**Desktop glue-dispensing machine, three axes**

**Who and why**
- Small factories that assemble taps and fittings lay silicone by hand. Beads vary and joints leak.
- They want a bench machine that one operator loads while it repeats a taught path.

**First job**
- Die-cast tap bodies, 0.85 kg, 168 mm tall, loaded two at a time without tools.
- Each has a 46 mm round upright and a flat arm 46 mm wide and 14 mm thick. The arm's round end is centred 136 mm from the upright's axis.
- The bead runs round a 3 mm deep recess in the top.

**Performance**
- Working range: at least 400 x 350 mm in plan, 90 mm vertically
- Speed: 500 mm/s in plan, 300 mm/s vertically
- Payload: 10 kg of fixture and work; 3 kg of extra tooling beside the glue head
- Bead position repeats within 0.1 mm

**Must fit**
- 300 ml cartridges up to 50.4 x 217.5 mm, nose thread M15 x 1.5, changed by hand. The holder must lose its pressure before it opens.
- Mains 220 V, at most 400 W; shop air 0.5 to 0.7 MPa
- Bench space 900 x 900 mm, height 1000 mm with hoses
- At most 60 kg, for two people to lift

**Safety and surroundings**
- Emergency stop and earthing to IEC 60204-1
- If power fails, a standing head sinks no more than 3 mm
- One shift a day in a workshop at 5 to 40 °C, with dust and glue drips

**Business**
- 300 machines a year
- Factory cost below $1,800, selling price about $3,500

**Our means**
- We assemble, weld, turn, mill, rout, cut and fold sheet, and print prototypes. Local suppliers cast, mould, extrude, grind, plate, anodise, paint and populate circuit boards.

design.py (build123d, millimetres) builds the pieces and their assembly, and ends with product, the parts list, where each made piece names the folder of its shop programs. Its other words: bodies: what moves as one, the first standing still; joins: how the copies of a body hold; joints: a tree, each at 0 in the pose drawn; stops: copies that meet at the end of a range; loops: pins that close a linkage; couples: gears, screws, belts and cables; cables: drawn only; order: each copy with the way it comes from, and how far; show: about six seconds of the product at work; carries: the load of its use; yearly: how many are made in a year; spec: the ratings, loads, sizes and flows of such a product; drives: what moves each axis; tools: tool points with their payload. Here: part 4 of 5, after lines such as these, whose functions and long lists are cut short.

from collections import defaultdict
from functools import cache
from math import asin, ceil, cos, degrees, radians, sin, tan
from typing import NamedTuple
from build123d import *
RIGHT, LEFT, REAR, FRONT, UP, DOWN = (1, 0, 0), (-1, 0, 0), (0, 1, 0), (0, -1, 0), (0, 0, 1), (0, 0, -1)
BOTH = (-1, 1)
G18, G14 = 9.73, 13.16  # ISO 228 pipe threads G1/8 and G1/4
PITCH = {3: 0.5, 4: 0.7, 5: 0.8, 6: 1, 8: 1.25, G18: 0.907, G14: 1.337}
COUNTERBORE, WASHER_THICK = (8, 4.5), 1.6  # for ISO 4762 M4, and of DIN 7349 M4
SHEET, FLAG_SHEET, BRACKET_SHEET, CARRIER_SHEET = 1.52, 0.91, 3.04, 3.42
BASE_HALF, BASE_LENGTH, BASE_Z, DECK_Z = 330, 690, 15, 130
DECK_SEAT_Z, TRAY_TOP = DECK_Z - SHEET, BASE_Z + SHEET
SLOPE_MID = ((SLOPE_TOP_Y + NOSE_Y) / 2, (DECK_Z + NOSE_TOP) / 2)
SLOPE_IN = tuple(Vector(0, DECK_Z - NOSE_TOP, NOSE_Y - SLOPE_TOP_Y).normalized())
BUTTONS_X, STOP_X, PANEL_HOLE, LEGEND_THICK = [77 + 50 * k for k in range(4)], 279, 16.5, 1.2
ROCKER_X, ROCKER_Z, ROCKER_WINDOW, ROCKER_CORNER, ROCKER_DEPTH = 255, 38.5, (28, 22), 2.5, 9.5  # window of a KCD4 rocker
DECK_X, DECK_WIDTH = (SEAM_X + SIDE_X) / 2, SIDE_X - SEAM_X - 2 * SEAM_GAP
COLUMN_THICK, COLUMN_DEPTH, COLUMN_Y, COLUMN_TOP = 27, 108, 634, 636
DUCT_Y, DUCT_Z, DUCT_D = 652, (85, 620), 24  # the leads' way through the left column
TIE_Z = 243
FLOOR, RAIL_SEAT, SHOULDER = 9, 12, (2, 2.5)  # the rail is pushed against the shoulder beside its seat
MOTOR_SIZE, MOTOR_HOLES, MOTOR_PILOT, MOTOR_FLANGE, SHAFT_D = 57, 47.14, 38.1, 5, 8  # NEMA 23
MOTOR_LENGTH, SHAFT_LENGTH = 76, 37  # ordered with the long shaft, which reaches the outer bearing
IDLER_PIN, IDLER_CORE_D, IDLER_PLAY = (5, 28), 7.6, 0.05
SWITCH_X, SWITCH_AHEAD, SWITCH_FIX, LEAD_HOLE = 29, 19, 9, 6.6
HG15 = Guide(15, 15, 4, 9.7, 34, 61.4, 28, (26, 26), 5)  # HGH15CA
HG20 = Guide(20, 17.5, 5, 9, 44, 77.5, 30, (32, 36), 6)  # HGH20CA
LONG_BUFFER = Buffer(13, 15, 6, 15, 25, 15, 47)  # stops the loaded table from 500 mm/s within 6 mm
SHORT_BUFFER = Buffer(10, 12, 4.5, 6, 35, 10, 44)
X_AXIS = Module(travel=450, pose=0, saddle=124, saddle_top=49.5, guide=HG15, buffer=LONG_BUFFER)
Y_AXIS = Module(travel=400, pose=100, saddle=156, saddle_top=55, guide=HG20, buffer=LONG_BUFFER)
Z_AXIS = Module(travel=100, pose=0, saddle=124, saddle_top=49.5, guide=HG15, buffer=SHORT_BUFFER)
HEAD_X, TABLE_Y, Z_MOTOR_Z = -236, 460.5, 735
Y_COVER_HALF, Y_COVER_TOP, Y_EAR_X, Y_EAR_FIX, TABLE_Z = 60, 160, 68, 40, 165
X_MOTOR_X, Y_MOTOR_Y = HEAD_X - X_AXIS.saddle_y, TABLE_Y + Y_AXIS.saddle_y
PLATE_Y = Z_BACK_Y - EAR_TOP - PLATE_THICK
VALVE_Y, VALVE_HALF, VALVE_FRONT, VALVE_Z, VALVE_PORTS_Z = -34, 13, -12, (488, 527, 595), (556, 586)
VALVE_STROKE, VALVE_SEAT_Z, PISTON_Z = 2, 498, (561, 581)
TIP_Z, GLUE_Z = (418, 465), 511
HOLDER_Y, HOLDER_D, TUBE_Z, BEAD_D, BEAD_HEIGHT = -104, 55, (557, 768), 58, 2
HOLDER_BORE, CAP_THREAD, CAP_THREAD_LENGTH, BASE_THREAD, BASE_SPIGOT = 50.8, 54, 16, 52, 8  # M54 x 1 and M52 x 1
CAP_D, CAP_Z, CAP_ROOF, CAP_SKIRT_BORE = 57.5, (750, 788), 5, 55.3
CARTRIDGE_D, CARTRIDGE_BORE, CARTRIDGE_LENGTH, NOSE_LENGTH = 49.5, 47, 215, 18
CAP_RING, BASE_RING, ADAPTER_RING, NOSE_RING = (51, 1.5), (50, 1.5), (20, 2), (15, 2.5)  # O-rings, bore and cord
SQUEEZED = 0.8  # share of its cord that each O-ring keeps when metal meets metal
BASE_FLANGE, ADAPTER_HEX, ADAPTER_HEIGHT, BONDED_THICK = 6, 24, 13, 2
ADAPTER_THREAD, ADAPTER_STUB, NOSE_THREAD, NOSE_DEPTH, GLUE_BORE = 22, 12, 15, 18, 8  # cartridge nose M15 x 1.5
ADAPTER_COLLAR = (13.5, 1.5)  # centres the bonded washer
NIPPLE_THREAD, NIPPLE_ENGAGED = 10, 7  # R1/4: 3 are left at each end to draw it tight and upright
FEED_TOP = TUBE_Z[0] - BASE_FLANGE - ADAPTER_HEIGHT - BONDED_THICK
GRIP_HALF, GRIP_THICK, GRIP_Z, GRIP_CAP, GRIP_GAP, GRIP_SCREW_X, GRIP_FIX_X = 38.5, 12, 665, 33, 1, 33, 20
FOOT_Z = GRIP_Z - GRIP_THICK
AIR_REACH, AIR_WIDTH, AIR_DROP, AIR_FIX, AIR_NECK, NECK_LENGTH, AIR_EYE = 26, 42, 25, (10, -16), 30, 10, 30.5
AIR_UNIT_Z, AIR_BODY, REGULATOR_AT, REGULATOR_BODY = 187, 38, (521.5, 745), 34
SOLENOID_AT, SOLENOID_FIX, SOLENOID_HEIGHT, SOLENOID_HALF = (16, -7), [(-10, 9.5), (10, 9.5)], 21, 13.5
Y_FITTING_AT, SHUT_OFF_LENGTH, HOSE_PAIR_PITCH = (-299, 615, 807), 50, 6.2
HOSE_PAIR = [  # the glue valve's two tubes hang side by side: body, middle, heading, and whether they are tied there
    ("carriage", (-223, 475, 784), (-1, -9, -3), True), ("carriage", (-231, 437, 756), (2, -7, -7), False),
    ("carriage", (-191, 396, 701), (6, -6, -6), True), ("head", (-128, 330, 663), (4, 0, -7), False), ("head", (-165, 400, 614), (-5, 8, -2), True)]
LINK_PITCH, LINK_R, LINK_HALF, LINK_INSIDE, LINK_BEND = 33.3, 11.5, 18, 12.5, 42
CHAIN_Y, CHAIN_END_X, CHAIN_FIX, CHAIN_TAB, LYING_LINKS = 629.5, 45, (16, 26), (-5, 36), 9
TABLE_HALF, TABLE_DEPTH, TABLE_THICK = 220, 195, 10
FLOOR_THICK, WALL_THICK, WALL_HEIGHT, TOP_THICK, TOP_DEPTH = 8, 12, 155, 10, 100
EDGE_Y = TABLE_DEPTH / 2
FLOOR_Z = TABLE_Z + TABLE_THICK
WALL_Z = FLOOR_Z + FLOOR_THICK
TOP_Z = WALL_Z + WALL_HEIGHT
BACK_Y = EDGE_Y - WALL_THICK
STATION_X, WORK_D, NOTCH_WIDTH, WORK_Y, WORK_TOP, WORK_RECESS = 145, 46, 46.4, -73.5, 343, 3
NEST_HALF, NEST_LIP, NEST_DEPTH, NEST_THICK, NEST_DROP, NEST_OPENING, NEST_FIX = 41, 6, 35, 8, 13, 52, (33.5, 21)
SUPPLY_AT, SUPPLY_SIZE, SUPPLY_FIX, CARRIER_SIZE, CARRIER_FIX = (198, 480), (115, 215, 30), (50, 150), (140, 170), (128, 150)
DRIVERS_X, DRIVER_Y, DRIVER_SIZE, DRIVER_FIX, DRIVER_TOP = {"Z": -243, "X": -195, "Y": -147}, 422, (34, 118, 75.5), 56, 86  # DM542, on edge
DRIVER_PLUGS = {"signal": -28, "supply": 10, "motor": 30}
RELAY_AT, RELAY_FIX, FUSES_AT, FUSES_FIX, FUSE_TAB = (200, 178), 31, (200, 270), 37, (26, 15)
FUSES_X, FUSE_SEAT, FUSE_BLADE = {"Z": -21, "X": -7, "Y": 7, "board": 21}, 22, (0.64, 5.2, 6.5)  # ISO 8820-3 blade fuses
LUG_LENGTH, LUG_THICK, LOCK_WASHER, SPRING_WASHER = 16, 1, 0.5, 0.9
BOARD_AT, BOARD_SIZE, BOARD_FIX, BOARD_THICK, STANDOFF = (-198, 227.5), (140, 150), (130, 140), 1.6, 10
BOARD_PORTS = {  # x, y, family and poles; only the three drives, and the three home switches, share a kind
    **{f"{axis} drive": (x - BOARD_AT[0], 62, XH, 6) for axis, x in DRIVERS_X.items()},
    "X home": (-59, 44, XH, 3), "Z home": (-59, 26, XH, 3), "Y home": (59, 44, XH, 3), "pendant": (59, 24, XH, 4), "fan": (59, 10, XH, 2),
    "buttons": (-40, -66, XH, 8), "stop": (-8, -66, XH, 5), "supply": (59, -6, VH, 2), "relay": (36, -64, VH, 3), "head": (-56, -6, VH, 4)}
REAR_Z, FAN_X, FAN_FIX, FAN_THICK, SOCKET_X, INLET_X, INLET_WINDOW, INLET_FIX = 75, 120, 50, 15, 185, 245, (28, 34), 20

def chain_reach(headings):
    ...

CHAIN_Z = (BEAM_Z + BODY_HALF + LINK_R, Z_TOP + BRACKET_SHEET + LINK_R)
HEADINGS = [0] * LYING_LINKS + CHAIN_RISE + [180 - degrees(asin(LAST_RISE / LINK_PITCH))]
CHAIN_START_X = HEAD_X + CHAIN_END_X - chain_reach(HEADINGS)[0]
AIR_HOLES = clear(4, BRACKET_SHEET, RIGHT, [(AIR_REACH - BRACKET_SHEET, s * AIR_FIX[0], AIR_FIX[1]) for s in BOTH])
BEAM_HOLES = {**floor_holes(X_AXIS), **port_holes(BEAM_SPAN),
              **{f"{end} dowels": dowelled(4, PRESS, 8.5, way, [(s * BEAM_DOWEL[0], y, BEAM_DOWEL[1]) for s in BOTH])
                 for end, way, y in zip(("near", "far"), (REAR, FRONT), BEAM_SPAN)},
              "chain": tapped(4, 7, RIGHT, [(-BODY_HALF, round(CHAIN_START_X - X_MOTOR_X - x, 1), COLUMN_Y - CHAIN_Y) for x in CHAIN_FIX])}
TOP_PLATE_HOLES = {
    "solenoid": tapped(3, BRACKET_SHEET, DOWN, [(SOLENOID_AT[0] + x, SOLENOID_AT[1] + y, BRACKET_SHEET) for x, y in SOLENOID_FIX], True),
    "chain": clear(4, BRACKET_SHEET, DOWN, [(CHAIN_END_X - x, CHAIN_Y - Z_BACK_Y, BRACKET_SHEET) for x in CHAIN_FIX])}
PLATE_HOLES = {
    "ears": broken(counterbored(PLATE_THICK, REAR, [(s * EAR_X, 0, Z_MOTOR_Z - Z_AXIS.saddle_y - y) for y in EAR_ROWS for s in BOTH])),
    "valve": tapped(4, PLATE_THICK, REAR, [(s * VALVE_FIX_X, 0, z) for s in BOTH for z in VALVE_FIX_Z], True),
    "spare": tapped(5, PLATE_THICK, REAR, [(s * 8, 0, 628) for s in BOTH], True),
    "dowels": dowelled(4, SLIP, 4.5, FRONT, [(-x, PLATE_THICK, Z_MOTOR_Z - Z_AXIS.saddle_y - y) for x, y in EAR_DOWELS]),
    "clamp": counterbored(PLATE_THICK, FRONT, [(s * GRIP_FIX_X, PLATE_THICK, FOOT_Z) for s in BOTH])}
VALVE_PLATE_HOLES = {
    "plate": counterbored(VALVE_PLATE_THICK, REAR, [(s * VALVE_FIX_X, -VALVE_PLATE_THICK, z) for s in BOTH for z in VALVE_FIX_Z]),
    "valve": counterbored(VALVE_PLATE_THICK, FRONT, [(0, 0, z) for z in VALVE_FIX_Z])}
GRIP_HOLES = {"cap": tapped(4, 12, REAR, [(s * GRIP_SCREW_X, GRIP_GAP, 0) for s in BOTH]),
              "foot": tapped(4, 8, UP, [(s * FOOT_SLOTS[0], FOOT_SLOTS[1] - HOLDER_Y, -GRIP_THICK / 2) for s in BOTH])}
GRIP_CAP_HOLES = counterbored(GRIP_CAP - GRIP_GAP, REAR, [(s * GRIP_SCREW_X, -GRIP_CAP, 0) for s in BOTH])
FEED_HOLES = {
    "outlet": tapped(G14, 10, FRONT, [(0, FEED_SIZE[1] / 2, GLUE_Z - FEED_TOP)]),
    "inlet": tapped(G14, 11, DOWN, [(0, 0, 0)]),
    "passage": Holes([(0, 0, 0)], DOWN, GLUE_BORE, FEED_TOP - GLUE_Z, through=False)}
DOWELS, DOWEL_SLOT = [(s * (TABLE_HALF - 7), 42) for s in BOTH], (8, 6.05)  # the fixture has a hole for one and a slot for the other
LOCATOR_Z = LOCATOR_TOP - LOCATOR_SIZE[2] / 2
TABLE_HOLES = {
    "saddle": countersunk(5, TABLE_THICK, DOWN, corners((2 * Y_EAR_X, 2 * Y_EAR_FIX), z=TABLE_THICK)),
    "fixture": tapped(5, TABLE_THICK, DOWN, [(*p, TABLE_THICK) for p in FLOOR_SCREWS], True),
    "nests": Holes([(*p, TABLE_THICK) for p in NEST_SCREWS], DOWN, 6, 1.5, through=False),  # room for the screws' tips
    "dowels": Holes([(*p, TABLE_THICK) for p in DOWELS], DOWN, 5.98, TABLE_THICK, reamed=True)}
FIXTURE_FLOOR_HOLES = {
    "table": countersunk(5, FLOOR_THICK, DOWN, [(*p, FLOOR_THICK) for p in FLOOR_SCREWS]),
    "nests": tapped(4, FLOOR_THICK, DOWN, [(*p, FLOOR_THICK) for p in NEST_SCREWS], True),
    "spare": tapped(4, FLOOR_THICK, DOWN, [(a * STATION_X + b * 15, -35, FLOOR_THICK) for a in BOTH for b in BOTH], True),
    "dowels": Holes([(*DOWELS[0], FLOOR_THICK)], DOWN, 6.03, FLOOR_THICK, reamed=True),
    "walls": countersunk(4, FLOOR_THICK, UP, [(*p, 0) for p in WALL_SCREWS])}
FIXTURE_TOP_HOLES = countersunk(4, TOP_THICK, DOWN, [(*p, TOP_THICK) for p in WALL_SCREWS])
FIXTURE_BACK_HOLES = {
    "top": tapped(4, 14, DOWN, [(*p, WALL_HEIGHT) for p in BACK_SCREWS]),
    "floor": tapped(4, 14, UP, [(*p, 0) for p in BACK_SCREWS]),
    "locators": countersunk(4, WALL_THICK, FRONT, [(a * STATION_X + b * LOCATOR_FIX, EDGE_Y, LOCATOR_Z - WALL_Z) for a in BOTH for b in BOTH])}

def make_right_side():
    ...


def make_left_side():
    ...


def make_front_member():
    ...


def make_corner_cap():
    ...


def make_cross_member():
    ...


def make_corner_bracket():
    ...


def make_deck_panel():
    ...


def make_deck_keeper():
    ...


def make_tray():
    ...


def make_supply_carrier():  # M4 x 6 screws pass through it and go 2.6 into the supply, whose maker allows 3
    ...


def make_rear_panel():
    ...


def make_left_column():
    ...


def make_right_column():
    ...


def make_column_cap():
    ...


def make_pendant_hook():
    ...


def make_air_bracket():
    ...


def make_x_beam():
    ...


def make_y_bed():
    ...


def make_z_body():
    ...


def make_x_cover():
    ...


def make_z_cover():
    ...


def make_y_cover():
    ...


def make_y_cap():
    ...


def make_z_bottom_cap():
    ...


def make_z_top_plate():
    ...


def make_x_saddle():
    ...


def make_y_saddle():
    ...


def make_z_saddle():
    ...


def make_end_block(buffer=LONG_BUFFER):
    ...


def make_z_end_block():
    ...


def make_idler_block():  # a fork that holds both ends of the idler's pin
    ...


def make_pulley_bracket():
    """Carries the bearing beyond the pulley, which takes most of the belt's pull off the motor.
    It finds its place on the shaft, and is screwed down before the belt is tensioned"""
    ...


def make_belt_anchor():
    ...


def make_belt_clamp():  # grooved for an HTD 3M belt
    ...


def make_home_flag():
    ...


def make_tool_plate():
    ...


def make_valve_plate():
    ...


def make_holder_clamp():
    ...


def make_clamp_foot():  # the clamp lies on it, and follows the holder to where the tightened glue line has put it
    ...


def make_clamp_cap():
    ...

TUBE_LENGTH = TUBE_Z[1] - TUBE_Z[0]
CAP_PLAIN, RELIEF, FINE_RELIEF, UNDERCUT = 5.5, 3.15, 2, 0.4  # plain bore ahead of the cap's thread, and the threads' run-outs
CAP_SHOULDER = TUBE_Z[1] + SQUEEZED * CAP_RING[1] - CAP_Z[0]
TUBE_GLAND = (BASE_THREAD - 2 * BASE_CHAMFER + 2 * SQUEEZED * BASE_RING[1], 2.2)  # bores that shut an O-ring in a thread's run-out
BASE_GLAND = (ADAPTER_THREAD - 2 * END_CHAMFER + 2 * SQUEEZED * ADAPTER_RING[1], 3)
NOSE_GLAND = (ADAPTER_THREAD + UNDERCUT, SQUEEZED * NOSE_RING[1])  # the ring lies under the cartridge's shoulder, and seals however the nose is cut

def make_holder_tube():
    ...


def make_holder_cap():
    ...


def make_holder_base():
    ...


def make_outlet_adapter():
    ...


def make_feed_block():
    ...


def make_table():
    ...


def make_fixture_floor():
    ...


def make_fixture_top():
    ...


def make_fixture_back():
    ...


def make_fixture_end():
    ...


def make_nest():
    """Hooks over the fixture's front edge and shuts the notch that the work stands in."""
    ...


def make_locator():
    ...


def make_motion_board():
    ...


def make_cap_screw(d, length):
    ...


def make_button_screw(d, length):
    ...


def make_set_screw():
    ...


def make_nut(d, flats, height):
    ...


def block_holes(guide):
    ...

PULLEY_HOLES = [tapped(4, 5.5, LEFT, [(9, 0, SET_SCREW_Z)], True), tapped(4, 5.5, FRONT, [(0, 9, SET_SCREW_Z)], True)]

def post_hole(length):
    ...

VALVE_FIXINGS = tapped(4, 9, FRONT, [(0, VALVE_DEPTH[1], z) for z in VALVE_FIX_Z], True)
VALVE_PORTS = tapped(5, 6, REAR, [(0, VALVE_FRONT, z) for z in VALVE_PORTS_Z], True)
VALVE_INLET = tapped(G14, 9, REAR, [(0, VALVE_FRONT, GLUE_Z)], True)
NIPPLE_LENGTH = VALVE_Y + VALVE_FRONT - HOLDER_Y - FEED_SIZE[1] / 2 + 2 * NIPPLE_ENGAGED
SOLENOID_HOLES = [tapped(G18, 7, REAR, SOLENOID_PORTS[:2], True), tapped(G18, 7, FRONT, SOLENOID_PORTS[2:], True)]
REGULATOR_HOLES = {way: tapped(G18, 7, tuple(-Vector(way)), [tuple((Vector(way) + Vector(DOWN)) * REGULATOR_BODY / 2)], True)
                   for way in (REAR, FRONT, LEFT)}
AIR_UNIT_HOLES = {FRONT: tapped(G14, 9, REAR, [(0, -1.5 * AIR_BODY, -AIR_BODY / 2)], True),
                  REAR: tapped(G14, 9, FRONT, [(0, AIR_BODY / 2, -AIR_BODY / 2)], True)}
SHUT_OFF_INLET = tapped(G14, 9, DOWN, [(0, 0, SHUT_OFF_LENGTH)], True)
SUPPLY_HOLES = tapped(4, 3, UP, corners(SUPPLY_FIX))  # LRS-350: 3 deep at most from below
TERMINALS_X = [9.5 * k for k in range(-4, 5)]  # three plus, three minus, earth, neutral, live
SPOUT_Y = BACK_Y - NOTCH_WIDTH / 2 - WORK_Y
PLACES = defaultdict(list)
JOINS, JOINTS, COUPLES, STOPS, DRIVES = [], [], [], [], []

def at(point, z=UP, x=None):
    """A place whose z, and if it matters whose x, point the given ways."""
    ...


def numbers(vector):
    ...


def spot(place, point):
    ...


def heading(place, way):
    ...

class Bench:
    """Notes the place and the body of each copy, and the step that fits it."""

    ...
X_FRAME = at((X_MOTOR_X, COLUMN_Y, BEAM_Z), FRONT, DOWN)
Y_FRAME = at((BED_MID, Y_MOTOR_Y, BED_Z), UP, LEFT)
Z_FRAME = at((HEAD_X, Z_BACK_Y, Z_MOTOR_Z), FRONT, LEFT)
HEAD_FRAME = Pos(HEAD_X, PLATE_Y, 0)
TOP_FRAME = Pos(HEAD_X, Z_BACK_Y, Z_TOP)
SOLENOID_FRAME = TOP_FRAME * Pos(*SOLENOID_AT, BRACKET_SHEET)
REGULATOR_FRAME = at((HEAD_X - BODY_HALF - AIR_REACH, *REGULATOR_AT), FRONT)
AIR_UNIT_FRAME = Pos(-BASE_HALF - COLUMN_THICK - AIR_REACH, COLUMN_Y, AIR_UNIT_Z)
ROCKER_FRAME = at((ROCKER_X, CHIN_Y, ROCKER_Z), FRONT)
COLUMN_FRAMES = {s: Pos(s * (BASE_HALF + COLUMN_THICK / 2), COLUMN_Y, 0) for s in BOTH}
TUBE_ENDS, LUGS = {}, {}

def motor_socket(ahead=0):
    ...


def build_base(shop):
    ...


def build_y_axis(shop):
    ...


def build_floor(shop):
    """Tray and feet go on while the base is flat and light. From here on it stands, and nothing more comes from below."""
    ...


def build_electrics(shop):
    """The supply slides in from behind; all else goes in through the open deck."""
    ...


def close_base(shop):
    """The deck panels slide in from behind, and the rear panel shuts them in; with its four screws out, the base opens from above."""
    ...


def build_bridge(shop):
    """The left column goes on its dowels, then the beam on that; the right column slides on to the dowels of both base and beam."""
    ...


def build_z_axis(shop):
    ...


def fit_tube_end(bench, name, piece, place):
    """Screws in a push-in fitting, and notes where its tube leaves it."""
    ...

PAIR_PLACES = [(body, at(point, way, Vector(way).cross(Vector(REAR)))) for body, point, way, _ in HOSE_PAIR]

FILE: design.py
def build_head(shop):
    head = shop.aside("head", HEAD_FRAME)
    head.put("Tool plate")
    clamp = head.on(frame=Pos(0, HOLDER_Y, GRIP_Z))
    head.put("Clamp foot", Pos(0, 0, FOOT_Z), way=FRONT)
    head.put("Cap screw M4x12", *PLATE_HOLES["clamp"].seats(-COUNTERBORE[1]))
    jaws = clamp.put("Holder clamp", way=FRONT)

    mounted, axis = head.aside(), Pos(0, VALVE_Y, 0)
    mounted.put("Valve plate")
    cylinder = mounted.put("Valve cylinder", axis, way=FRONT)
    body = mounted.also("Valve body", axis)
    stem = mounted.on("valve stem").also("Valve stem", axis)
    mounted.put("Cap screw M4x16", *VALVE_PLATE_HOLES["valve"].seats(-COUNTERBORE[1]))
    head.mount("valve", mounted, FRONT, 30)
    head.put("Cap screw M4x16", *VALVE_PLATE_HOLES["plate"].seats(-COUNTERBORE[1]), travel=60)
    valve = head.on(frame=axis)
    for name, seat, turn in zip(("valve shut", "valve open"), VALVE_PORTS.seats(), (50, 25)):
        fit_tube_end(valve, name, "Valve elbow", seat * Rot(0, 0, turn))
    valve.put("Dispensing tip", Pos(0, 0, TIP_Z[1]), way=DOWN)
    valve.put("Nipple", *VALVE_INLET.seats(-NIPPLE_ENGAGED))

    holder = head.on(frame=Pos(0, HOLDER_Y, 0))
    holder.put("Feed block", Pos(0, 0, FEED_TOP), way=FRONT)
    holder.put("Bonded washer", Pos(0, 0, FEED_TOP))
    holder.put("Outlet adapter", Pos(0, 0, FEED_TOP + BONDED_THICK))
    holder.put("Adapter O-ring", Pos(0, 0, TUBE_Z[0] - BASE_FLANGE + BASE_GLAND[1] / 2))
    holder.put("Holder base", Pos(0, 0, TUBE_Z[0]))
    holder.put("Nose O-ring", Pos(0, 0, TUBE_Z[0] + BASE_SPIGOT - NOSE_GLAND[1] / 2))
    holder.put("Base O-ring", Pos(0, 0, TUBE_Z[0] + FINE_RELIEF / 2))
    tube = holder.put("Holder tube", Pos(0, 0, TUBE_Z[0]), travel=120, join=(*jaws, "clamp"))
    clamp.put("Clamp cap", way=FRONT, join=(*tube, "clamp"))
    clamp.put("Cap screw M4x40", *GRIP_CAP_HOLES.seats(-COUNTERBORE[1]), travel=50)
    clamp.put("Thick washer", *GRIP_HOLES["foot"].seats(GRIP_THICK))  # the clamp is made fast last, where the holder has drawn it
    clamp.put("Cap screw M4x20", *GRIP_HOLES["foot"].seats(GRIP_THICK + WASHER_THICK))
    holder.put("Cartridge", Pos(0, 0, TUBE_Z[0] + BASE_SPIGOT), travel=240)
    holder.also("Cartridge piston", Pos(0, 0, TUBE_Z[1] - 18))
    holder.put("Cap O-ring", Pos(0, 0, TUBE_Z[1] + SQUEEZED * CAP_RING[1] / 2))
    holder.put("Holder cap", Pos(0, 0, CAP_Z[0]), travel=40)
    fit_tube_end(holder, "holder", "Straight fitting", Pos(0, 0, CAP_Z[1]))
    shop.mount("head", head, FRONT, 30)
    seats = PLATE_HOLES["ears"].seats(-COUNTERBORE[1])
    shop.on("head", HEAD_FRAME).put("Cap screw M4x12", *seats[:2], *seats[6:])
    for (carrier, place), (*_, tied) in zip(PAIR_PLACES, HOSE_PAIR):
        if tied:
            shop.on(carrier).put("Hose tie", place, in_place="tied")

    JOINTS.append({"name": "valve", "type": "slide", "on": "head", "moves": "valve stem",
                   "at": spot(valve.frame, (0, 0, PISTON_Z[0])), "axis": DOWN, "range": [0, VALVE_STROKE]})
    STOPS.extend([{"joint": "valve", "at": 0, "between": stem + body}, {"joint": "valve", "at": VALVE_STROKE, "between": stem + cylinder}])
    DRIVES.append({"joint": "valve", "by": cylinder + stem, "rated": 90, "peak": 120, "speed": 100})


def link_places(headings):
    """The chain's links from its fixed end on, and last its moving end."""
    reach = [chain_reach(headings[:k]) for k in range(len(headings) + 1)]
    return [Location((CHAIN_START_X + x, CHAIN_Y, CHAIN_Z[0] + z), (0, -h, 0)) for (x, z), h in zip(reach, headings + [180])]


LINK_PLACES = link_places(HEADINGS)
LINK_BODIES = ["frame"] * LYING_LINKS + [f"chain {k + 1}" for k in range(LYING_LINKS, len(HEADINGS))] + ["carriage"]


def build_chain(shop):
    shop.put("Chain fixed end", LINK_PLACES[0] * Pos(-LINK_PITCH, 0, 0), way=REAR, travel=40)
    shop.on(frame=X_FRAME).put("Button screw M4x8", *BEAM_HOLES["chain"].seats(2.5))


def hang_chain(shop):
    """The links snap together."""
    shop.on("carriage").put("Chain moving end", LINK_PLACES[-1], way=UP)
    shop.on("carriage", TOP_FRAME).put("Button screw M4x12", *TOP_PLATE_HOLES["chain"].seats(2.5))
    shop.on("carriage", TOP_FRAME).put("Lock nut M4", *TOP_PLATE_HOLES["chain"].exits(), travel=7)
    shop.by((0, 0, -7), (40, 0, 0))
    for k, (body, place) in enumerate(zip(LINK_BODIES[:-1], LINK_PLACES)):
        shop.on(body).put("Chain link", place, in_place="opened")
        if k >= LYING_LINKS:
            bent = HEADINGS[k] - HEADINGS[k - 1]
            JOINTS.append({"name": body, "type": "hinge", "on": LINK_BODIES[k - 1], "moves": body, "limp": True,
                           "at": numbers(place.position), "axis": FRONT, "range": [-bent - 2 * (k > LYING_LINKS), LINK_BEND - bent]})


def build_air(shop):
    solenoid = shop.aside("carriage", SOLENOID_FRAME)
    solenoid.put("Solenoid valve")
    solenoid.also("Solenoid coil")
    solenoid.also("Solenoid end cap")
    for name, seat in zip(("solenoid A", "solenoid B"), SOLENOID_HOLES[0].seats()):
        fit_tube_end(solenoid, name, "Straight fitting", seat)
    fit_tube_end(solenoid, "solenoid P", "Elbow", SOLENOID_HOLES[1].seats()[0] * Rot(0, 0, 210))
    shop.mount("solenoid", solenoid, UP, 40)
    shop.on("carriage", TOP_FRAME).put("Cap screw M3x25", *TOP_PLATE_HOLES["solenoid"].seats(SOLENOID_HEIGHT))

    regulator, unit = shop.on("carriage", REGULATOR_FRAME), shop.on(frame=AIR_UNIT_FRAME)
    for bench, body, bonnet in ((regulator, "Regulator", "Regulator knob"), (unit, "Air unit", "Air unit knob")):
        bench.put("Air bracket", way=LEFT)
        bench.put("Button screw M4x8", *AIR_HOLES.seats())
        bench.put(body, way=DOWN, travel=65)
        bench.also(bonnet)
        if bench is unit:
            bench.also("Sight dome", Pos(0, -AIR_BODY, 0))
            bench.also("Bowl", Pos(0, 0, -AIR_BODY), Pos(0, -AIR_BODY, -AIR_BODY))
        bench.put("Regulator nut", Pos(0, 0, BRACKET_SHEET), travel=65)
    regulator.put("Gauge", *REGULATOR_HOLES[LEFT].seats())
    # The holder fills slowly through the restrictor, so that the cap's vent can empty it even with the air left on
    fit_tube_end(regulator, "regulator out", "Restrictor", at(REGULATOR_HOLES[REAR].points[0], REAR, LEFT))
    fit_tube_end(regulator, "regulator in", "Elbow", at(REGULATOR_HOLES[FRONT].points[0], FRONT, DOWN))
    inlet = at(AIR_UNIT_HOLES[REAR].points[0], REAR, DOWN)  # the shop's air meets the shut-off valve, then the filter
    unit.put("Shut-off valve", inlet)
    fit_tube_end(unit, "air in", "Supply elbow", inlet * Pos(0, 0, SHUT_OFF_LENGTH))
    fit_tube_end(unit, "air out", "Supply elbow", at(AIR_UNIT_HOLES[FRONT].points[0], FRONT, DOWN))
    shop.on("carriage").put("Y fitting", Pos(*Y_FITTING_AT))
    shop.put("Cable tie", COLUMN_FRAMES[-1] * Pos(0, 0, TIE_Z), in_place="tied", join=("Left column-1", "tie"))


def build_table(shop):
    bench = shop.on("table", Pos(0, TABLE_Y, 0))
    table = bench.on(frame=Pos(0, 0, TABLE_Z))
    plate = table.put("Table")
    table.put("Countersunk screw M5x20", *TABLE_HOLES["saddle"].seats())
    table.put("Dowel", *[Pos(*p, 1) for p in DOWELS], join=(*plate, "press"))

    fixture = bench.aside()
    floor, walls, top = (fixture.on(frame=Pos(0, 0, z)) for z in (FLOOR_Z, WALL_Z, TOP_Z))
    floor.put("Fixture floor")
    walls.put("Fixture back")
    walls.put("Fixture end", *[Pos(s * (TABLE_HALF - WALL_THICK / 2), 0, 0) for s in BOTH])
    floor.put("Countersunk screw M4x20", *FIXTURE_FLOOR_HOLES["walls"].seats(-0.02))
    locators = fixture.put("Locator", *[Pos(s * STATION_X, BACK_Y, LOCATOR_Z) for s in BOTH], way=FRONT)
    walls.put("Countersunk screw M4x20", *FIXTURE_BACK_HOLES["locators"].seats(-0.02))
    top.put("Fixture top")
    top.put("Countersunk screw M4x20", *FIXTURE_TOP_HOLES.seats(-0.02))
    walls.put("Nest", *[Pos(s * STATION_X, -EDGE_Y, 0) for s in BOTH])
    floor.put("Cap screw M4x16", *FIXTURE_FLOOR_HOLES["nests"].seats(NEST_THICK))
    shop.mount("fixture", fixture, UP, 30)
    bench.on(frame=Pos(0, 0, FLOOR_Z)).put("Countersunk screw M5x16", *FIXTURE_FLOOR_HOLES["table"].seats())
    work = bench.put("Tap body", Pos(-STATION_X, WORK_Y, FLOOR_Z), join=(*plate, "rests"))
    JOINS.append([*work, locators[0], "rests"])


# Screws in metal, set screws and plain nuts go in with medium thread locker; those of the earth have spring washers instead
SHOP = Bench("frame")
for stage in (build_base, build_y_axis, build_floor, build_electrics, build_bridge, build_chain, build_z_axis, close_base,
              hang_chain, build_air, build_head, build_table):
    stage(SHOP)


# ================================================================ leads and tubes
def bends(body, d, *points):
    """A run that goes straight from corner to corner, with bends of a little over three diameters."""
    points = [Vector(p) for p in points]
    ways = [(b - a).normalized() for a, b in zip(points, points[1:])]
    marks = [(points[0], ways[0])]
    for corner, before, after in zip(points[1:], ways, ways[1:]):
        reach = 3.3 * d * tan(radians(before.get_angle(after)) / 2)
        marks += [(corner - before * reach, before), (corner + after * reach, after)]
    return [[body, numbers(p), numbers(way)] for p, way in marks + [(points[-1], ways[-1])]]


def cable(d, colour, through):
    return {"d": d, "finish": colour if colour == "clear" else f"{colour} plastic", "through": through}


def lead(d, colour, *points):
    return cable(d, colour, bends("frame", d, *points))


def through_chain(across, inward):
    return [[body, spot(place, (LINK_PITCH / 2, across, inward)), heading(place, RIGHT)] for body, place in zip(LINK_BODIES, LINK_PLACES)]


def tube_end(name, way):
    body, place = TUBE_ENDS[name]
    return [body, spot(place, (0, 0, 0)), heading(place, way)]


def hose(colour, first, *middle, last):
    """A 6 mm air tube that hangs freely through its points."""
    points = [Vector(mark[1]) for mark in (first, *middle, last)]
    ways = [((b - a).normalized() + (c - b).normalized()).normalized() for a, b, c in zip(points, points[1:], points[2:])]
    return cable(6, colour, [first, *[[*mark, numbers(way)][:3] for mark, way in zip(middle, ways)], last])


def from_board(port, z, aside=0):
    """Up out of a plug on the motion board."""
    x, y, series, _ = BOARD_PORTS[port]
    return [(BOARD_AT[0] + x + aside, BOARD_AT[1] + y, high) for high in (BASE_Z + STANDOFF + BOARD_THICK + series.top, z)]


def from_driver(axis, plug, z, aside=0):
    return [(DRIVERS_X[axis], DRIVER_Y + DRIVER_PLUGS[plug] + aside, high) for high in (TRAY_TOP + DRIVER_TOP, z)]


def to_driver(axis, aside, y, z):
    """Across under the bed, and up beside a driver into its supply terminal."""
    x, (plug, above) = DRIVERS_X[axis] + 22, from_driver(axis, "supply", 111, aside)
    return [(100, y, z), (x, y, z), (x, plug[1], z), (x, *above[1:]), above, plug]


def from_supply(terminal, ahead):
    x, y, z = SUPPLY_AT[0] + TERMINALS_X[terminal], SUPPLY_AT[1] - SUPPLY_SIZE[1] / 2 + 3, TRAY_TOP + CARRIER_SHEET + 16.5
    return [(x, y, z), (x, y - ahead, z)]


def from_relay(x, side, ahead):
    return [(RELAY_AT[0] + x, RELAY_AT[1] + side * reach, TRAY_TOP + 20) for reach in (25, 25 + ahead)]


def from_fuse(name, side, ahead):
    return [(FUSES_AT[0] + FUSES_X[name], FUSES_AT[1] + side * (FUSE_TAB[0] + reach), TRAY_TOP + FUSE_TAB[1]) for reach in (0, ahead)]


def from_panel(x, *depths):
    return [Vector(x, *SLOPE_MID) + Vector(SLOPE_IN) * depth for depth in depths]


def from_lug(name, ahead):
    return [spot(LUGS[name], (LUG_LENGTH + reach, 0, 2.5)) for reach in (0, ahead)]


def to_motor(frame, ahead):
    return [spot(frame, motor_socket(reach)) for reach in (ahead, 0)]


def to_switch(frame, axis, behind):
    return [spot(frame, (SWITCH_X, axis.switch_y, z)) for z in (-behind, FLOOR)]


def riser(lane, z, across, high):
    """Along the left side, and up through the left column to the hole behind the beam"""
    y, x = DUCT_Y + across, -BASE_HALF - 16.5 + 0.8 * high
    return [(lane, 555, z), (lane, 605, DUCT_Z[0] + high), (lane, y, DUCT_Z[0] + high), (x, y, DUCT_Z[0] + high), (x, y, DUCT_Z[1] - high)]


def to_head(d, colour, start, seat, *end):
    """A lead from the base through column and drag chain to the carriage."""
    _, y, z = start[-1]
    entry = [(-315, y, z), (-297, y - 4, CHAIN_Z[0] + seat[1]), *[(CHAIN_START_X - x, CHAIN_Y + seat[0], CHAIN_Z[0] + seat[1]) for x in (45, 15)]]
    out = (HEAD_X + CHAIN_END_X - 30, CHAIN_Y + seat[0], CHAIN_Z[1] - seat[1])
    return cable(d, colour, bends("frame", d, *start, *entry) + through_chain(*seat) + bends("carriage", d, out, (end[0], *out[1:]), *end[1:]))


INLET_Y = BASE_LENGTH + SHEET - 42
MAINS = [
    *[lead(2.5, colour, (INLET_X + 7 * s, INLET_Y, REAR_Z), (INLET_X + 7 * s, 630, REAR_Z), (270 + 2 * s, 590, 48), (270 + 2 * s, 90, 48),
           (ROCKER_X + 6 * s, 45, 68), spot(ROCKER_FRAME, (6 * s, 29.5, -20)), spot(ROCKER_FRAME, (6 * s, 8.2, -20)))
      for s, colour in ((1, "brown"), (-1, "blue"))],
    *[lead(2.5, colour, *from_supply(terminal, 14), (260 + 2 * s, 325, 42), (260 + 2 * s, 100, 42), (ROCKER_X + 17 * s, 45, 58),
           spot(ROCKER_FRAME, (17 * s, 19.5, -21)), spot(ROCKER_FRAME, (17 * s, -5, -21)), spot(ROCKER_FRAME, (6.4 * s, -5, -21)))
      for s, terminal, colour in ((1, 8, "brown"), (-1, 7, "blue"))],
    lead(2.5, "green-yellow", (INLET_X, INLET_Y, REAR_Z - 10), (INLET_X, 602, REAR_Z - 10), *from_lug("to inlet", 17)[::-1]),
    lead(2.5, "green-yellow", *from_supply(6, 26), (274, 345, 28), (274, 580, 28), *from_lug("to supply", 12)[::-1]),
    *[lead(2.5, "green-yellow", *from_lug(f"to {name}", 14), *way, *from_lug(name, 24)[::-1])
      for name, way in (("front", [(118, 598, 19), (118, 60, 19)]), ("rear panel", [(165, 665, 30)]), ("right deck", [(DECK_X, 605, 90)]),
                        ("left deck", [(70, 662, 20), (-150, 662, 20), (-DECK_X - 10, 628, 60)]))]]
POWER = [
    lead(3.2, "red", *from_supply(0, 20), (190, 335, 56), (248, 305, 56), (248, 218, 37), *from_relay(18, 1, 15)[::-1]),
    lead(3.2, "red", *from_relay(-18, 1, 14), *from_fuse("Z", -1, 14)[::-1]),
    lead(3.2, "red", *from_supply(1, 14), (FUSES_AT[0] + FUSES_X["board"], 335, 45), *from_fuse("board", 1, 14)[::-1]),
    lead(2, "red", *from_fuse("board", -1, 9), (221, 235, 59), *from_board("supply", 59, -2)[::-1]),
    lead(2, "black", *from_supply(3, 8), (150, 350, 56), (100, 225, 55), *from_board("supply", 55, 2)[::-1]),
    *[lead(2, "red", *from_fuse(axis, 1, 14 + 4 * k), *to_driver(axis, -2.5, 328 + 6 * k, 25)) for k, axis in enumerate(DRIVERS_X)],
    *[lead(2, "black", *from_supply(3 + k, 30 - 4 * k), *to_driver(axis, 2.5, 331 + 6 * k, 22)) for k, axis in enumerate(DRIVERS_X)]]

SIGNALS = [
    *[lead(5, "grey", *from_board(f"{axis} drive", 120), *from_driver(axis, "signal", 120)[::-1]) for axis in DRIVERS_X],
    *[lead(3, "grey", *from_panel(x, 27 - LEGEND_THICK, 75), (x, 45 + 4 * k, 50), *from_board("buttons", 50, 5 * k - 7.5)[::-1]) for k, x in enumerate(BUTTONS_X)],
    lead(3, "yellow", *from_panel(STOP_X, 27, 45), (STOP_X, 50, 78), (210, 85, 57), *from_board("stop", 54)[::-1]),
    lead(3, "yellow", *from_board("relay", 56, -2), (160, 135, 45), *from_relay(0, -1, 24)[::-1]),
    lead(2, "yellow", *from_board("relay", 52, 4), (130, 305, 52), *from_fuse("Z", 1, 9)[::-1]),
    lead(3, "black", *from_board("fan", 50), (104, 400, 50), (104, 640, 49), (104, BASE_LENGTH - FAN_THICK, 49)),
    lead(4, "grey", *from_board("pendant", 61), (SOCKET_X, 560, 61), (SOCKET_X, 620, REAR_Z), (SOCKET_X, BASE_LENGTH + SHEET - 15, REAR_Z)),
    lead(3, "grey", *from_board("Y home", 56), (-60, 340, 56), *to_switch(Y_FRAME, Y_AXIS, 40)),
    lead(6, "black", *from_driver("Y", "motor", 123), (DRIVERS_X["Y"], 549.5, 123), (DRIVERS_X["Y"], 549.5, 30), *to_motor(Y_FRAME, 39)),
    lead(6, "black", *from_driver("X", "motor", 123), *riser(DRIVERS_X["X"], 123, 3.3, 0), (-295, DUCT_Y + 3.3, DUCT_Z[1]),
         (-220, 700, DUCT_Z[1]), *to_motor(X_FRAME, 28.5)),
    lead(3, "grey", *from_board("X home", 60), (-265, 320, 60), *riser(-265, 60, 2, 5.5),
         (X_MOTOR_X + X_AXIS.switch_y, DUCT_Y + 2, DUCT_Z[1] - 5.5), *to_switch(X_FRAME, X_AXIS, 20))]
HEAD_LEADS = [
    to_head(6, "black", [*from_driver("Z", "motor", 123), *riser(DRIVERS_X["Z"], 123, -3.3, 0)], (0.5, 0),
            -296, (-296, 633, 672.5), *to_motor(Z_FRAME, 28)),
    to_head(3, "grey", [*from_board("Z home", 60), (-270, 300, 60), *riser(-270, 60, -2, 5.5)], (5.8, 2),
            -285, (-285, 585, Z_MOTOR_Z - Z_AXIS.switch_y), *to_switch(Z_FRAME, Z_AXIS, 18)),
    to_head(3, "dark grey", [*from_board("head", 55, 4), (-265, 245, 55), *riser(-265, 55, 2, -5.5)], (9.5, 0),
            -246, (-246, 680, 780), (-216, 680, 780), (-223, 680, 664), (-241, 662, 664), (-241, 660, 709)),
    to_head(3, "black", [*from_board("head", 55, -4), (-270, 240, 55), *riser(-270, 55, -2, -5.5)], (5.8, -2),
            -268, (-268, 606, 800), (-272, 590, 780), spot(SOLENOID_FRAME, (-52, SOLENOID_HALF, 12)))]
AIR_X, AIR_Y, AIR_OUT = -BASE_HALF - COLUMN_THICK / 2, COLUMN_Y + COLUMN_DEPTH / 2 + 4.5, tube_end("air out", UP)[1]


def y_port(y, way, *xs):
    return [["carriage", numbers(Vector(Y_FITTING_AT) + (x, y, 0)), way] for x in xs]


def paired(side):
    return [[body, spot(place, (side * HOSE_PAIR_PITCH / 2, 0, 0)), heading(place, UP)] for body, place in PAIR_PLACES]


AIR = [
    cable(8, "clear", bends("frame", 8, AIR_OUT, (*AIR_OUT[:2], 135), (-364, 568, 55), (-364, 715, 55), (AIR_X, 712, 150), (AIR_X, AIR_Y, 210),
                            (AIR_X, AIR_Y, 675), (-300, CHAIN_Y - 7.5, CHAIN_Z[0]), (CHAIN_START_X - 15, CHAIN_Y - 7.5, CHAIN_Z[0]))
          + through_chain(-7.5, 0) + [["carriage", spot(LINK_PLACES[-1], (LINK_PITCH + 1, -7.5, 0)), LEFT]] + y_port(7, LEFT, 18, 3)),
    cable(6, "clear", y_port(-7, RIGHT, 3, 18) + [tube_end("solenoid P", DOWN)]),
    hose("clear", *y_port(0, LEFT, -4, -18), ["carriage", [-336, 612, 780]], ["carriage", [-320, 596, 732]], last=tube_end("regulator in", DOWN)),
    hose("clear", tube_end("regulator out", UP), ["carriage", [-362, 525, 790]], ["carriage", [-377, 495, 841]], ["carriage", [-332, 455, 875]],
         ["head", [-276, 418, 863]], last=tube_end("holder", DOWN)),
    hose("clear", tube_end("solenoid A", UP), *paired(-1), last=tube_end("valve open", DOWN)),
    hose("black", tube_end("solenoid B", UP), *paired(1), ["head", [-190, 433, 591]], last=tube_end("valve shut", DOWN))]


# ================================================================ a working cycle
def chain_pose(travel):
    """How far each hinge of the chain has turned once the carriage has gone so far: the bend rolls along the links."""
    curve = HEADINGS[LYING_LINKS - 1:] + [180]
    length, height = chain_reach(curve[1:-1])
    rolled, opened = travel / 2 / LINK_PITCH, 1
    for _ in range(200):
        along = [min(max((k - rolled) / opened, 0), len(curve) - 2) for k in range(1, len(curve) - 1)]
        headings = [curve[int(s)] + s % 1 * (curve[int(s) + 1] - curve[int(s)]) for s in along]
        x, z = chain_reach(headings)
        rolled, opened = rolled + (length + travel - x) / 2 / LINK_PITCH, opened * height / z
    turns = [0] + [new - old for new, old in zip(headings, curve[1:])]
    return {body: round(b - a, 4) for body, a, b in zip(LINK_BODIES[LYING_LINKS:], turns, turns[1:])}


def tip_path(points, speed):
    """Steady moves of X and Y that lead the tip through points of the fixture, at so many mm a second."""
    moves = []
    for a, b in zip(map(Vector, points), map(Vector, points[1:])):
        count = max(ceil(abs(b.X - a.X) / 6), 1)
        for point in (a + (b - a) * (k + 1) / count for k in range(count)):
            x, y = round(point.X - HEAD_X, 2), round(TIP_HOME[1] - point.Y, 2)
            moves.append({"move": {"X": x, "Y": y, **chain_pose(x)}, "seconds": round((b - a).length / count / speed, 3), "steady": True})
    return moves


def bead(x):
    """Once round the recess of the tap at a station."""
    r = WORK_D / 2 - 4
    ends = [(WORK_Y + SPOUT_Y, range(0, 181, 45)), (WORK_Y, range(180, 361, 45)), (WORK_Y + SPOUT_Y, [0])]
    return [(x + r * cos(radians(a)), y + r * sin(radians(a))) for y, angles in ends for a in angles]


TIP_HOME, BEAD = (HEAD_X, PLATE_Y + VALVE_Y - TABLE_Y), bead(-STATION_X)
UNLOAD = (HEAD_X + X_AXIS.travel - 2, 295)  # head to the right and table to the front, just short of their bumpers
SHOW = [*tip_path([TIP_HOME, BEAD[0]], 250),
        {"move": {"Z": WORK_TOP - WORK_RECESS + 2 - TIP_Z[0]}, "seconds": 0.6}, {"move": {"valve": VALVE_STROKE}, "seconds": 0.1},
        *tip_path(BEAD, 160),
        {"move": {"valve": 0}, "seconds": 0.1}, {"move": {"Z": 0}, "seconds": 0.6},
        *tip_path([BEAD[-1], UNLOAD, TIP_HOME], 350)]


# ================================================================ what each piece is
def made(material, finish, *names):
    return {name: {"folder": name.lower().replace(" ", "_"), "material": material, "finish": finish} for name in names}


def bought(name, finish, material, grams, *threads, **more):
    return {"bought": name, "finish": finish, "material": material, "grams": grams, **({"threads": list(threads)} if threads else {}), **more}


def thread(d, z, male=True, pitch=None):
    return {"male": male, "d": d, "pitch": pitch or PITCH[d], "from": [0, 0, z[0]], "to": [0, 0, z[1]]}


def threads_of(*sets):
    return [{"male": False, "d": holes.tap, "pitch": PITCH[holes.tap], "from": point, "to": numbers(Vector(point) + Vector(holes.along) * holes.depth)}
            for holes in sets for point in holes.points]


GUIDE_15, GUIDE_20 = "linear guide HGR15 with two HGH15CA blocks", "linear guide HGR20 with two HGH20CA blocks"
MOTOR = f"stepper motor NEMA 23, 57 x {MOTOR_LENGTH}, 3 A, 2 N m, long shaft {SHAFT_D} x {SHAFT_LENGTH} with two flats"
BRAKED_MOTOR, BEARING = MOTOR + ", with power-off brake 2 N m, 24 V 4 W", "flanged ball bearing MF148ZZ, 8 x 14 x 4"
IDLER = "toothed idler HTD 3M, 20 teeth, for a 15 mm belt, on two 695 bearings"
PLUGS = {"Board": ("plug JST XHP-{}, 3 A", "socket JST B{}B-XH-A, 3 A"), "Power": ("plug JST VHR-{}N, 10 A", "socket JST B{}P-VH-FB-B, 10 A")}
CHAIN, VALVE = "drag chain 18 x 25, half closed", "suck-back dispensing valve with double-acting air cylinder, 0.4 to 0.7 MPa"
SOLENOID, AIR_UNIT = "5/2 solenoid valve 4V110-06, 24 V 2.5 W", "air service unit AFC2000, G1/4"
REGULATOR = "relieving air regulator G1/8 with back-flow, 0.05 to 0.7 MPa"
FITTING_6, FITTING_8 = "push-in fitting for 6 mm tube", "push-in fitting for 8 mm tube"
CARTRIDGE, ROCKER, LEGEND = "silicone cartridge 300 ml", "rocker switch KCD4, two-pole, 250 V 16 A", "legend plate for 16 mm buttons"
SILVER, BLACK, STEEL, ALLOY = "aluminium", "#2a2a2d plastic", "mild steel S235", "aluminium 6061-T6"
STANDARDS = {"Cap screw": "ISO4762", "Button screw": "ISO7380", "Countersunk screw": "ISO10642", "Hexagon screw": "ISO4017",
             "Set screw": "ISO4026", "Nut": "ISO4032", "Lock nut": "ISO10511", "Dowel": "ISO2338"}
O_RINGS = {"Cap O-ring": CAP_RING, "Base O-ring": BASE_RING, "Adapter O-ring": ADAPTER_RING, "Nose O-ring": NOSE_RING}
BARREL, NECK = thread(16, (0, -14), pitch=1), thread(AIR_NECK, (0, NECK_LENGTH), pitch=1.5)

PIECES = {
    **made("aluminium 6063-T6", SILVER, "Right side", "Left side", "Front member", "Cross member", "Corner bracket", "Left column", "Right column",
           "Y bed", "X beam", "Z body", "X cover", "Y cover", "Z cover"),
    **made(ALLOY, SILVER, "X saddle", "Y saddle", "Z saddle", "End block", "Z end block", "Idler block", "Pulley bracket", "Belt anchor", "Belt clamp",
           "Deck keeper", "Tool plate", "Valve plate", "Holder clamp", "Clamp cap", "Clamp foot", "Feed block", "Table"),
    **made(ALLOY, "#2c2c2f anodised", "Holder tube", "Holder cap", "Holder base"),
    **made("aluminium 5052-H32", SILVER, "Column cap", "Supply carrier"),
    **made("aluminium 5052-H32", "#f0ecf1 paint", "Deck panel"),
    **made("galvanised steel DX51D", "zinc steel", "Tray", "Rear panel"),
    **made("stainless steel 304", "stainless steel", "Corner cap", "Y cap", "Z top plate", "Z bottom cap", "Home flag", "Pendant hook", "Air bracket"),
    **made("stainless steel 303", "stainless steel", "Outlet adapter"),
    **made("phenolic laminate", "#c9531c plastic", "Fixture floor", "Fixture back", "Fixture end", "Fixture top"),
    **made("acetal (POM)", "#e9e5df plastic", "Nest", "Locator"),
    **made("FR4", "green plastic", "Motion board"),
    **{name: {"bought": f"{STANDARDS[name.rpartition(' ')[0]]} {name.split()[-1]}", "finish": "stainless steel"}
       for name in PLACES if name.rpartition(" ")[0] in STANDARDS},
    "Clinch nut": {"bought": "CLINCH M4"},
    "Standoff": {"bought": "STANDOFF M3x10"},
    "Flush stud": {"bought": "STUD M4x12", "finish": "#f0ecf1 paint"},
    "Earth stud": {"bought": "STUD M4x12"},
    "Dowel": {"bought": "ISO2338 6x16"},
    **{name: {"bought": f"ORING {bore}x{cord}", "material": "rubber NBR"} for name, (bore, cord) in O_RINGS.items()},
    "Idler pin": {"bought": "ISO2338 {}x{}".format(*IDLER_PIN)},
    "Idler": bought(IDLER, SILVER, ALLOY, 10),
    "Idler core": bought(IDLER, "steel", "bearing steel 100Cr6", 3),
    "Bearing inner ring": bought(BEARING, "steel", "bearing steel 100Cr6", 0.8),
    "Bearing outer ring": bought(BEARING, "steel", "bearing steel 100Cr6", 1.6),
    "Slot nut": bought("T-slot nut M6, slot 6, serrated to bite through anodising", "zinc steel", STEEL, 5, thread(6, (0, -4.5), False)),
    "Panel nut": bought("panel nut M16 x 1", "chrome", "brass C360", 3, thread(16, (0, 3), False, 1)),
    "Regulator nut": bought("panel nut M30 x 1.5", BLACK, "acetal (POM)", 4, thread(AIR_NECK, (0, 6), False, 1.5)),
    "Foot": bought("rubber foot 34 x 15 with M8 stud", "black rubber", "rubber", 28, thread(8, (0, -10))),
    "Side grommet": bought("sleeve grommet for a 24 mm hole, 30 long", "black rubber", "rubber", 5),
    "Column grommet": bought("open grommet for a 24 mm hole in a 3.5 mm wall", "black rubber", "rubber", 2),
    "Lead bush": bought("rubber cable bush for a 6.6 mm hole", "black rubber", "rubber", 0.3),
    "Bonded washer": bought("bonded washer G1/4, steel with an NBR lip", "zinc steel", STEEL, 2),
    "Toothed washer": bought("toothed lock washer DIN 6797 A 4.3", "zinc steel", "spring steel", 0.2),
    "Thick washer": bought("heavy washer DIN 7349 4.3", "stainless steel", "stainless steel 304", 1.2),
    "Spring washer": bought("spring lock washer DIN 127 B 4", "zinc steel", "spring steel", 0.2),
    "Hose tie": bought("cable tie 2.5 x 100, cut short", "white plastic", "PA6", 0.2),
    "Cable tie": bought("cable tie 4.8 x 300", "white plastic", "PA6", 2, flexible=True),
    "X rail": bought(GUIDE_15, "steel", "bearing steel 100Cr6", 840),
    "Z rail": bought(GUIDE_15, "steel", "bearing steel 100Cr6", 330),
    "Y rail": bought(GUIDE_20, "steel", "bearing steel 100Cr6", 1240),
    "Guide block 15": bought(GUIDE_15, "steel", "bearing steel 100Cr6", 180, *threads_of(block_holes(HG15))),
    "Guide block 20": bought(GUIDE_20, "steel", "bearing steel 100Cr6", 300, *threads_of(block_holes(HG20))),
    "Motor 76": bought(MOTOR, "black paint", STEEL, 760),
    "Rotor 76": bought(MOTOR, "steel", STEEL, 340),
    "Braked motor 76": bought(BRAKED_MOTOR, "black paint", STEEL, 760),
    "Braked rotor 76": bought(BRAKED_MOTOR, "steel", STEEL, 340),
    "Brake": bought(BRAKED_MOTOR, "#b8ad98 paint", STEEL, 330),
    "Pulley": bought("timing pulley HTD 3M, 20 teeth, bore 8, for a 15 mm belt", SILVER, ALLOY, 14, *threads_of(*PULLEY_HOLES)),
    **{f"{name} belt": bought(f"timing belt HTD 3M x 15, {axis.belt_length} long", "black rubber", "rubber", round(0.038 * axis.belt_length))
       for name, axis in zip("XYZ", (X_AXIS, Y_AXIS, Z_AXIS))},
    "Home switch": bought("slotted optical switch, NPN, 24 V 20 mA", BLACK, "PC", 4),
    **{f"Bumper {buffer.bumper}": bought(f"polyurethane bumper {buffer.d} x {buffer.bumper}, {shore} Shore A, with M4 stud", "#c79a3c plastic", "TPU",
                                         grams, thread(4, (0, -7))) for buffer, shore, grams in ((LONG_BUFFER, 80, 4), (SHORT_BUFFER, 90, 2))},
    **{f"Stop post {length}": bought(f"hexagon spacer M4 x {length}, male-female", "zinc steel", STEEL, 0.4 * length,
                                     thread(4, (0, -7)), *threads_of(post_hole(length))) for length in (LONG_BUFFER.post, SHORT_BUFFER.post)},
    "Chain link": bought(CHAIN, "#3b3c42 plastic", "PA6", 12),
    "Chain fixed end": bought(CHAIN, "#3b3c42 plastic", "PA6", 8),
    "Chain moving end": bought(CHAIN, "#3b3c42 plastic", "PA6", 8),
    "Valve cylinder": bought(VALVE, "#c8701a paint", ALLOY, 115, *threads_of(VALVE_FIXINGS, VALVE_PORTS)),
    "Valve body": bought(VALVE, SILVER, ALLOY, 85, *threads_of(VALVE_INLET), thread(8, (TIP_Z[1], TIP_Z[1] - 7), pitch=2.5)),
    "Valve stem": bought(VALVE, "stainless steel", "stainless steel 304", 20),
    "Dispensing tip": bought("tapered Luer-lock dispensing tip, bore 1.6", "#eadfdc plastic", "HDPE", 2, thread(8, (0, -8), False, 2.5)),
    "Nipple": bought("long hexagon nipple R1/4", "stainless steel", "stainless steel 304", 60,
                     thread(G14, (0, NIPPLE_THREAD)), thread(G14, (NIPPLE_LENGTH - NIPPLE_THREAD, NIPPLE_LENGTH))),
    "Cartridge": bought(CARTRIDGE, "white plastic", "HDPE", 365, thread(NOSE_THREAD, (0, -NOSE_LENGTH), pitch=1.5)),
    "Cartridge piston": bought(CARTRIDGE, "white plastic", "HDPE", 7),
    "Straight fitting": bought(FITTING_6, "brass", "brass C360", 9, thread(G18, (0, -6))),
    "Elbow": bought(FITTING_6, BLACK, "PBT-GF30", 10, thread(G18, (0, -6))),
    "Restrictor": bought("one-way flow control elbow G1/8 for 6 mm tube, throttled from thread to tube, needle locked at 5 l/min from 0.7 MPa",
                         BLACK, "PBT-GF30", 15, thread(G18, (0, -6))),
    "Valve elbow": bought(FITTING_6, BLACK, "PBT-GF30", 7, thread(5, (0, -4))),
    "Release ring": bought(FITTING_6, "#4d66d9 plastic", "acetal (POM)", 0.5),
    "Supply elbow": bought(FITTING_8, BLACK, "PBT-GF30", 18, thread(G14, (0, -8))),
    "Y fitting": bought("push-in Y connector 8-6-6", "white plastic", "PBT-GF30", 10),
    "Solenoid valve": bought(SOLENOID, SILVER, "aluminium A380", 55, *threads_of(*SOLENOID_HOLES)),
    "Solenoid coil": bought(SOLENOID, BLACK, "PBT-GF30", 60),
    "Solenoid end cap": bought(SOLENOID, BLACK, "PBT-GF30", 5),
    "Regulator": bought(REGULATOR, SILVER, "aluminium A380", 105, NECK, *threads_of(*REGULATOR_HOLES.values())),
    "Regulator knob": bought(REGULATOR, BLACK, "acetal (POM)", 35),
    "Air unit": bought(AIR_UNIT, "#a8997a paint", "aluminium A380", 300, NECK, *threads_of(*AIR_UNIT_HOLES.values())),
    "Shut-off valve": bought("3/2 hand slide valve HSV-08, G1/4", SILVER, "brass C360", 70, thread(G14, (0, -8)), *threads_of(SHUT_OFF_INLET)),
    "Air unit knob": bought(AIR_UNIT, BLACK, "acetal (POM)", 45),
    "Sight dome": bought(AIR_UNIT, BLACK, "PC", 6),
    "Bowl": bought(AIR_UNIT, "#a5a79c plastic", "PC", 20),
    "Gauge": bought("pressure gauge 40 mm, G1/8, 1 MPa", "#3a3438 paint", STEEL, 50, thread(G18, (0, -6))),
    "Push button": bought("metal push button 16 mm, 24 V 2 A", "stainless steel", "stainless steel 304", 14, BARREL),
    "Stop button": bought("emergency stop button 16 mm, mushroom head, latching, 24 V 3 A", "#e0293b plastic", "PC", 16, BARREL),
    "Legend plate": bought(LEGEND, BLACK, "ABS", 0.5),
    "Legend card": bought(LEGEND, "#dcdae4 plastic", "ABS", 0.1),
    "Rocker switch": bought(ROCKER, BLACK, "PA6 V0", 13),
    "Rocker": bought(ROCKER, "#a8170f plastic", "PC", 2),
    "Power supply": bought("enclosed switching power supply LRS-350-24, 220 V to 24 V 14.6 A", SILVER, "aluminium 5052-H32", 760, *threads_of(SUPPLY_HOLES)),
    "Stepper driver": bought("microstep driver DM542 with alarm output, 24 V 4.2 A", "black paint", "aluminium 6063-T6", 280),
    "Stop relay": bought("power relay, two-pole 30 A, inrush class TV-10, coil 24 V 1.9 W", BLACK, "PBT-GF30 V0", 90),
    "Inrush limiter": bought("NTC inrush limiter 0.25 ohm, 30 A", BLACK, "PBT-GF30 V0", 10),
    "Fuse block": bought("four-way blade fuse block, 32 V 30 A", BLACK, "PA6 V0", 60),
    "Fuse 5 A": bought("blade fuse ATO, 32 V 5 A", "#c8964b plastic", "PA6 V0", 1.4),
    "Fuse 2 A": bought("blade fuse ATO, 32 V 2 A", "grey plastic", "PA6 V0", 1.4),
    **{f"{series.name} {half} {poles}": bought("keyed " + name.format(poles), "white plastic", "PA6 V0", round(0.05 * series.pitch * poles, 1))
       for *_, series, poles in BOARD_PORTS.values() for half, name in zip(("plug", "socket"), PLUGS[series.name])},
    "Motor plug": bought("keyed motor plug JST VHR-4N, 7 A", "white plastic", "PA6 V0", 1),
    "Earth lug": bought("ring terminal M4 for the earth", "brass", "copper", 2),
    "Fan": bought("fan 60 x 60 x 15, 24 V 2 W", BLACK, "PBT-GF30", 40),
    "Mains inlet": bought("IEC C14 inlet with 4 A fuse and filter, 250 V", BLACK, "PA6 V0", 60),
    "Pendant socket": bought("panel socket GX16, four poles", "chrome", "zinc", 14, BARREL),
    "Tap body": bought("tap body, die cast", "#85878b paint", "zinc", 850, prop=True)}
PIECES["Holder tube"]["threads"] = [thread(BASE_THREAD, (TUBE_GLAND[1], BASE_SPIGOT), False, 1), thread(CAP_THREAD, (TUBE_LENGTH - 14, TUBE_LENGTH), pitch=1)]
PIECES["Holder cap"]["threads"] = [thread(CAP_THREAD, (CAP_PLAIN, CAP_SHOULDER - RELIEF), False, 1)]
PIECES["Holder base"]["threads"] = [thread(BASE_THREAD, (FINE_RELIEF, BASE_SPIGOT), pitch=1),
                                    thread(ADAPTER_THREAD, (BASE_GLAND[1] - BASE_FLANGE, BASE_SPIGOT - NOSE_GLAND[1]), False, 1.5)]
PIECES["Outlet adapter"]["threads"] = [thread(ADAPTER_THREAD, (ADAPTER_HEIGHT + RELIEF, ADAPTER_HEIGHT + ADAPTER_STUB), pitch=1.5),
                                       thread(G14, (-ADAPTER_COLLAR[1] - RELIEF, -ADAPTER_STUB))]
PIECES["Feed block"]["threads"] = threads_of(FEED_HOLES["inlet"], FEED_HOLES["outlet"])


def copies(name, piece):
    return [place * piece for place in PLACES[name]]


if __name__ == "__main__":
    assembly = Compound(children=[
        *copies("Right side", make_right_side()),  # Right side
        *copies("Left side", make_left_side()),  # Left side
        *copies("Front member", make_front_member()),  # Front member
        *copies("Cross member", make_cross_member()),  # Cross member
        *copies("Corner bracket", make_corner_bracket()),  # Corner bracket
        *copies("Left column", make_left_column()),  # Left column
        *copies("Right column", make_right_column()),  # Right column
        *copies("Y bed", make_y_bed()),  # Y bed
        *copies("X beam", make_x_beam()),  # X beam
        *copies("Z body", make_z_body()),  # Z body
        *copies("X cover", make_x_cover()),  # X cover
        *copies("Y cover", make_y_cover()),  # Y cover
        *copies("Z cover", make_z_cover()),  # Z cover
        *copies("X saddle", make_x_saddle()),  # X saddle
        *copies("Y saddle", make_y_saddle()),  # Y saddle
        *copies("Z saddle", make_z_saddle()),  # Z saddle
        *copies("End block", make_end_block()),  # End block
        *copies("Z end block", make_z_end_block()),  # Z end block
        *copies("Idler block", make_idler_block()),  # Idler block
        *copies("Pulley bracket", make_pulley_bracket()),  # Pulley bracket
        *copies("Belt anchor", make_belt_anchor()),  # Belt anchor
        *copies("Belt clamp", make_belt_clamp()),  # Belt clamp
        *copies("Deck keeper", make_deck_keeper()),  # Deck keeper
        *copies("Tool plate", make_tool_plate()),  # Tool plate
        *copies("Valve plate", make_valve_plate()),  # Valve plate
        *copies("Holder clamp", make_holder_clamp()),  # Holder clamp
        *copies("Clamp cap", make_clamp_cap()),  # Clamp cap
        *copies("Clamp foot", make_clamp_foot()),  # Clamp foot
        *copies("Feed block", make_feed_block()),  # Feed block
        *copies("Table", make_table()),  # Table
        *copies("Holder tube", make_holder_tube()),  # Holder tube
        *copies("Holder cap", make_holder_cap()),  # Holder cap
        *copies("Holder base", make_holder_base()),  # Holder base
        *copies("Column cap", make_column_cap()),  # Column cap
        *copies("Supply carrier", make_supply_carrier()),  # Supply carrier
        *copies("Deck panel", make_deck_panel()),  # Deck panel
        *copies("Tray", make_tray()),  # Tray
        *copies("Rear panel", make_rear_panel()),  # Rear panel
        *copies("Corner cap", make_corner_cap()),  # Corner cap
        *copies("Y cap", make_y_cap()),  # Y cap
        *copies("Z top plate", make_z_top_plate()),  # Z top plate
        *copies("Z bottom cap", make_z_bottom_cap()),  # Z bottom cap
        *copies("Home flag", make_home_flag()),  # Home flag
        *copies("Pendant hook", make_pendant_hook()),  # Pendant hook
        *copies("Air bracket", make_air_bracket()),  # Air bracket
        *copies("Outlet adapter", make_outlet_adapter()),  # Outlet adapter
        *copies("Fixture floor", make_fixture_floor()),  # Fixture floor
        *copies("Fixture back", make_fixture_back()),  # Fixture back
        *copies("Fixture end", make_fixture_end()),  # Fixture end
        *copies("Fixture top", make_fixture_top()),  # Fixture top
        *copies("Nest", make_nest()),  # Nest
        *copies("Locator", make_locator()),  # Locator
        *copies("Motion board", make_motion_board()),  # Motion board
        *copies("Cap screw M6x10", make_cap_screw(6, 10)),  # Cap screw M6x10
        *copies("Cap screw M6x12", make_cap_screw(6, 12)),  # Cap screw M6x12
        *copies("Nut M6", make_nut(6, 10, 5.2)),  # Nut M6
        *copies("Button screw M4x8", make_button_screw(4, 8)),  # Button screw M4x8
        *copies("Button screw M3x8", make_button_screw(3, 8)),  # Button screw M3x8
        *copies("Set screw M4x5", make_set_screw()),  # Set screw M4x5
        *copies("Cap screw M4x12", make_cap_screw(4, 12)),  # Cap screw M4x12
        *copies("Cap screw M3x8", make_cap_screw(3, 8)),  # Cap screw M3x8
        *copies("Cap screw M3x12", make_cap_screw(3, 12)),  # Cap screw M3x12
        *copies("Cap screw M5x18", make_cap_screw(5, 18)),  # Cap screw M5x18
        *copies("Cap screw M4x14", make_cap_screw(4, 14)),  # Cap screw M4x14
        *copies("Cap screw M4x30", make_cap_screw(4, 30)),  # Cap screw M4x30
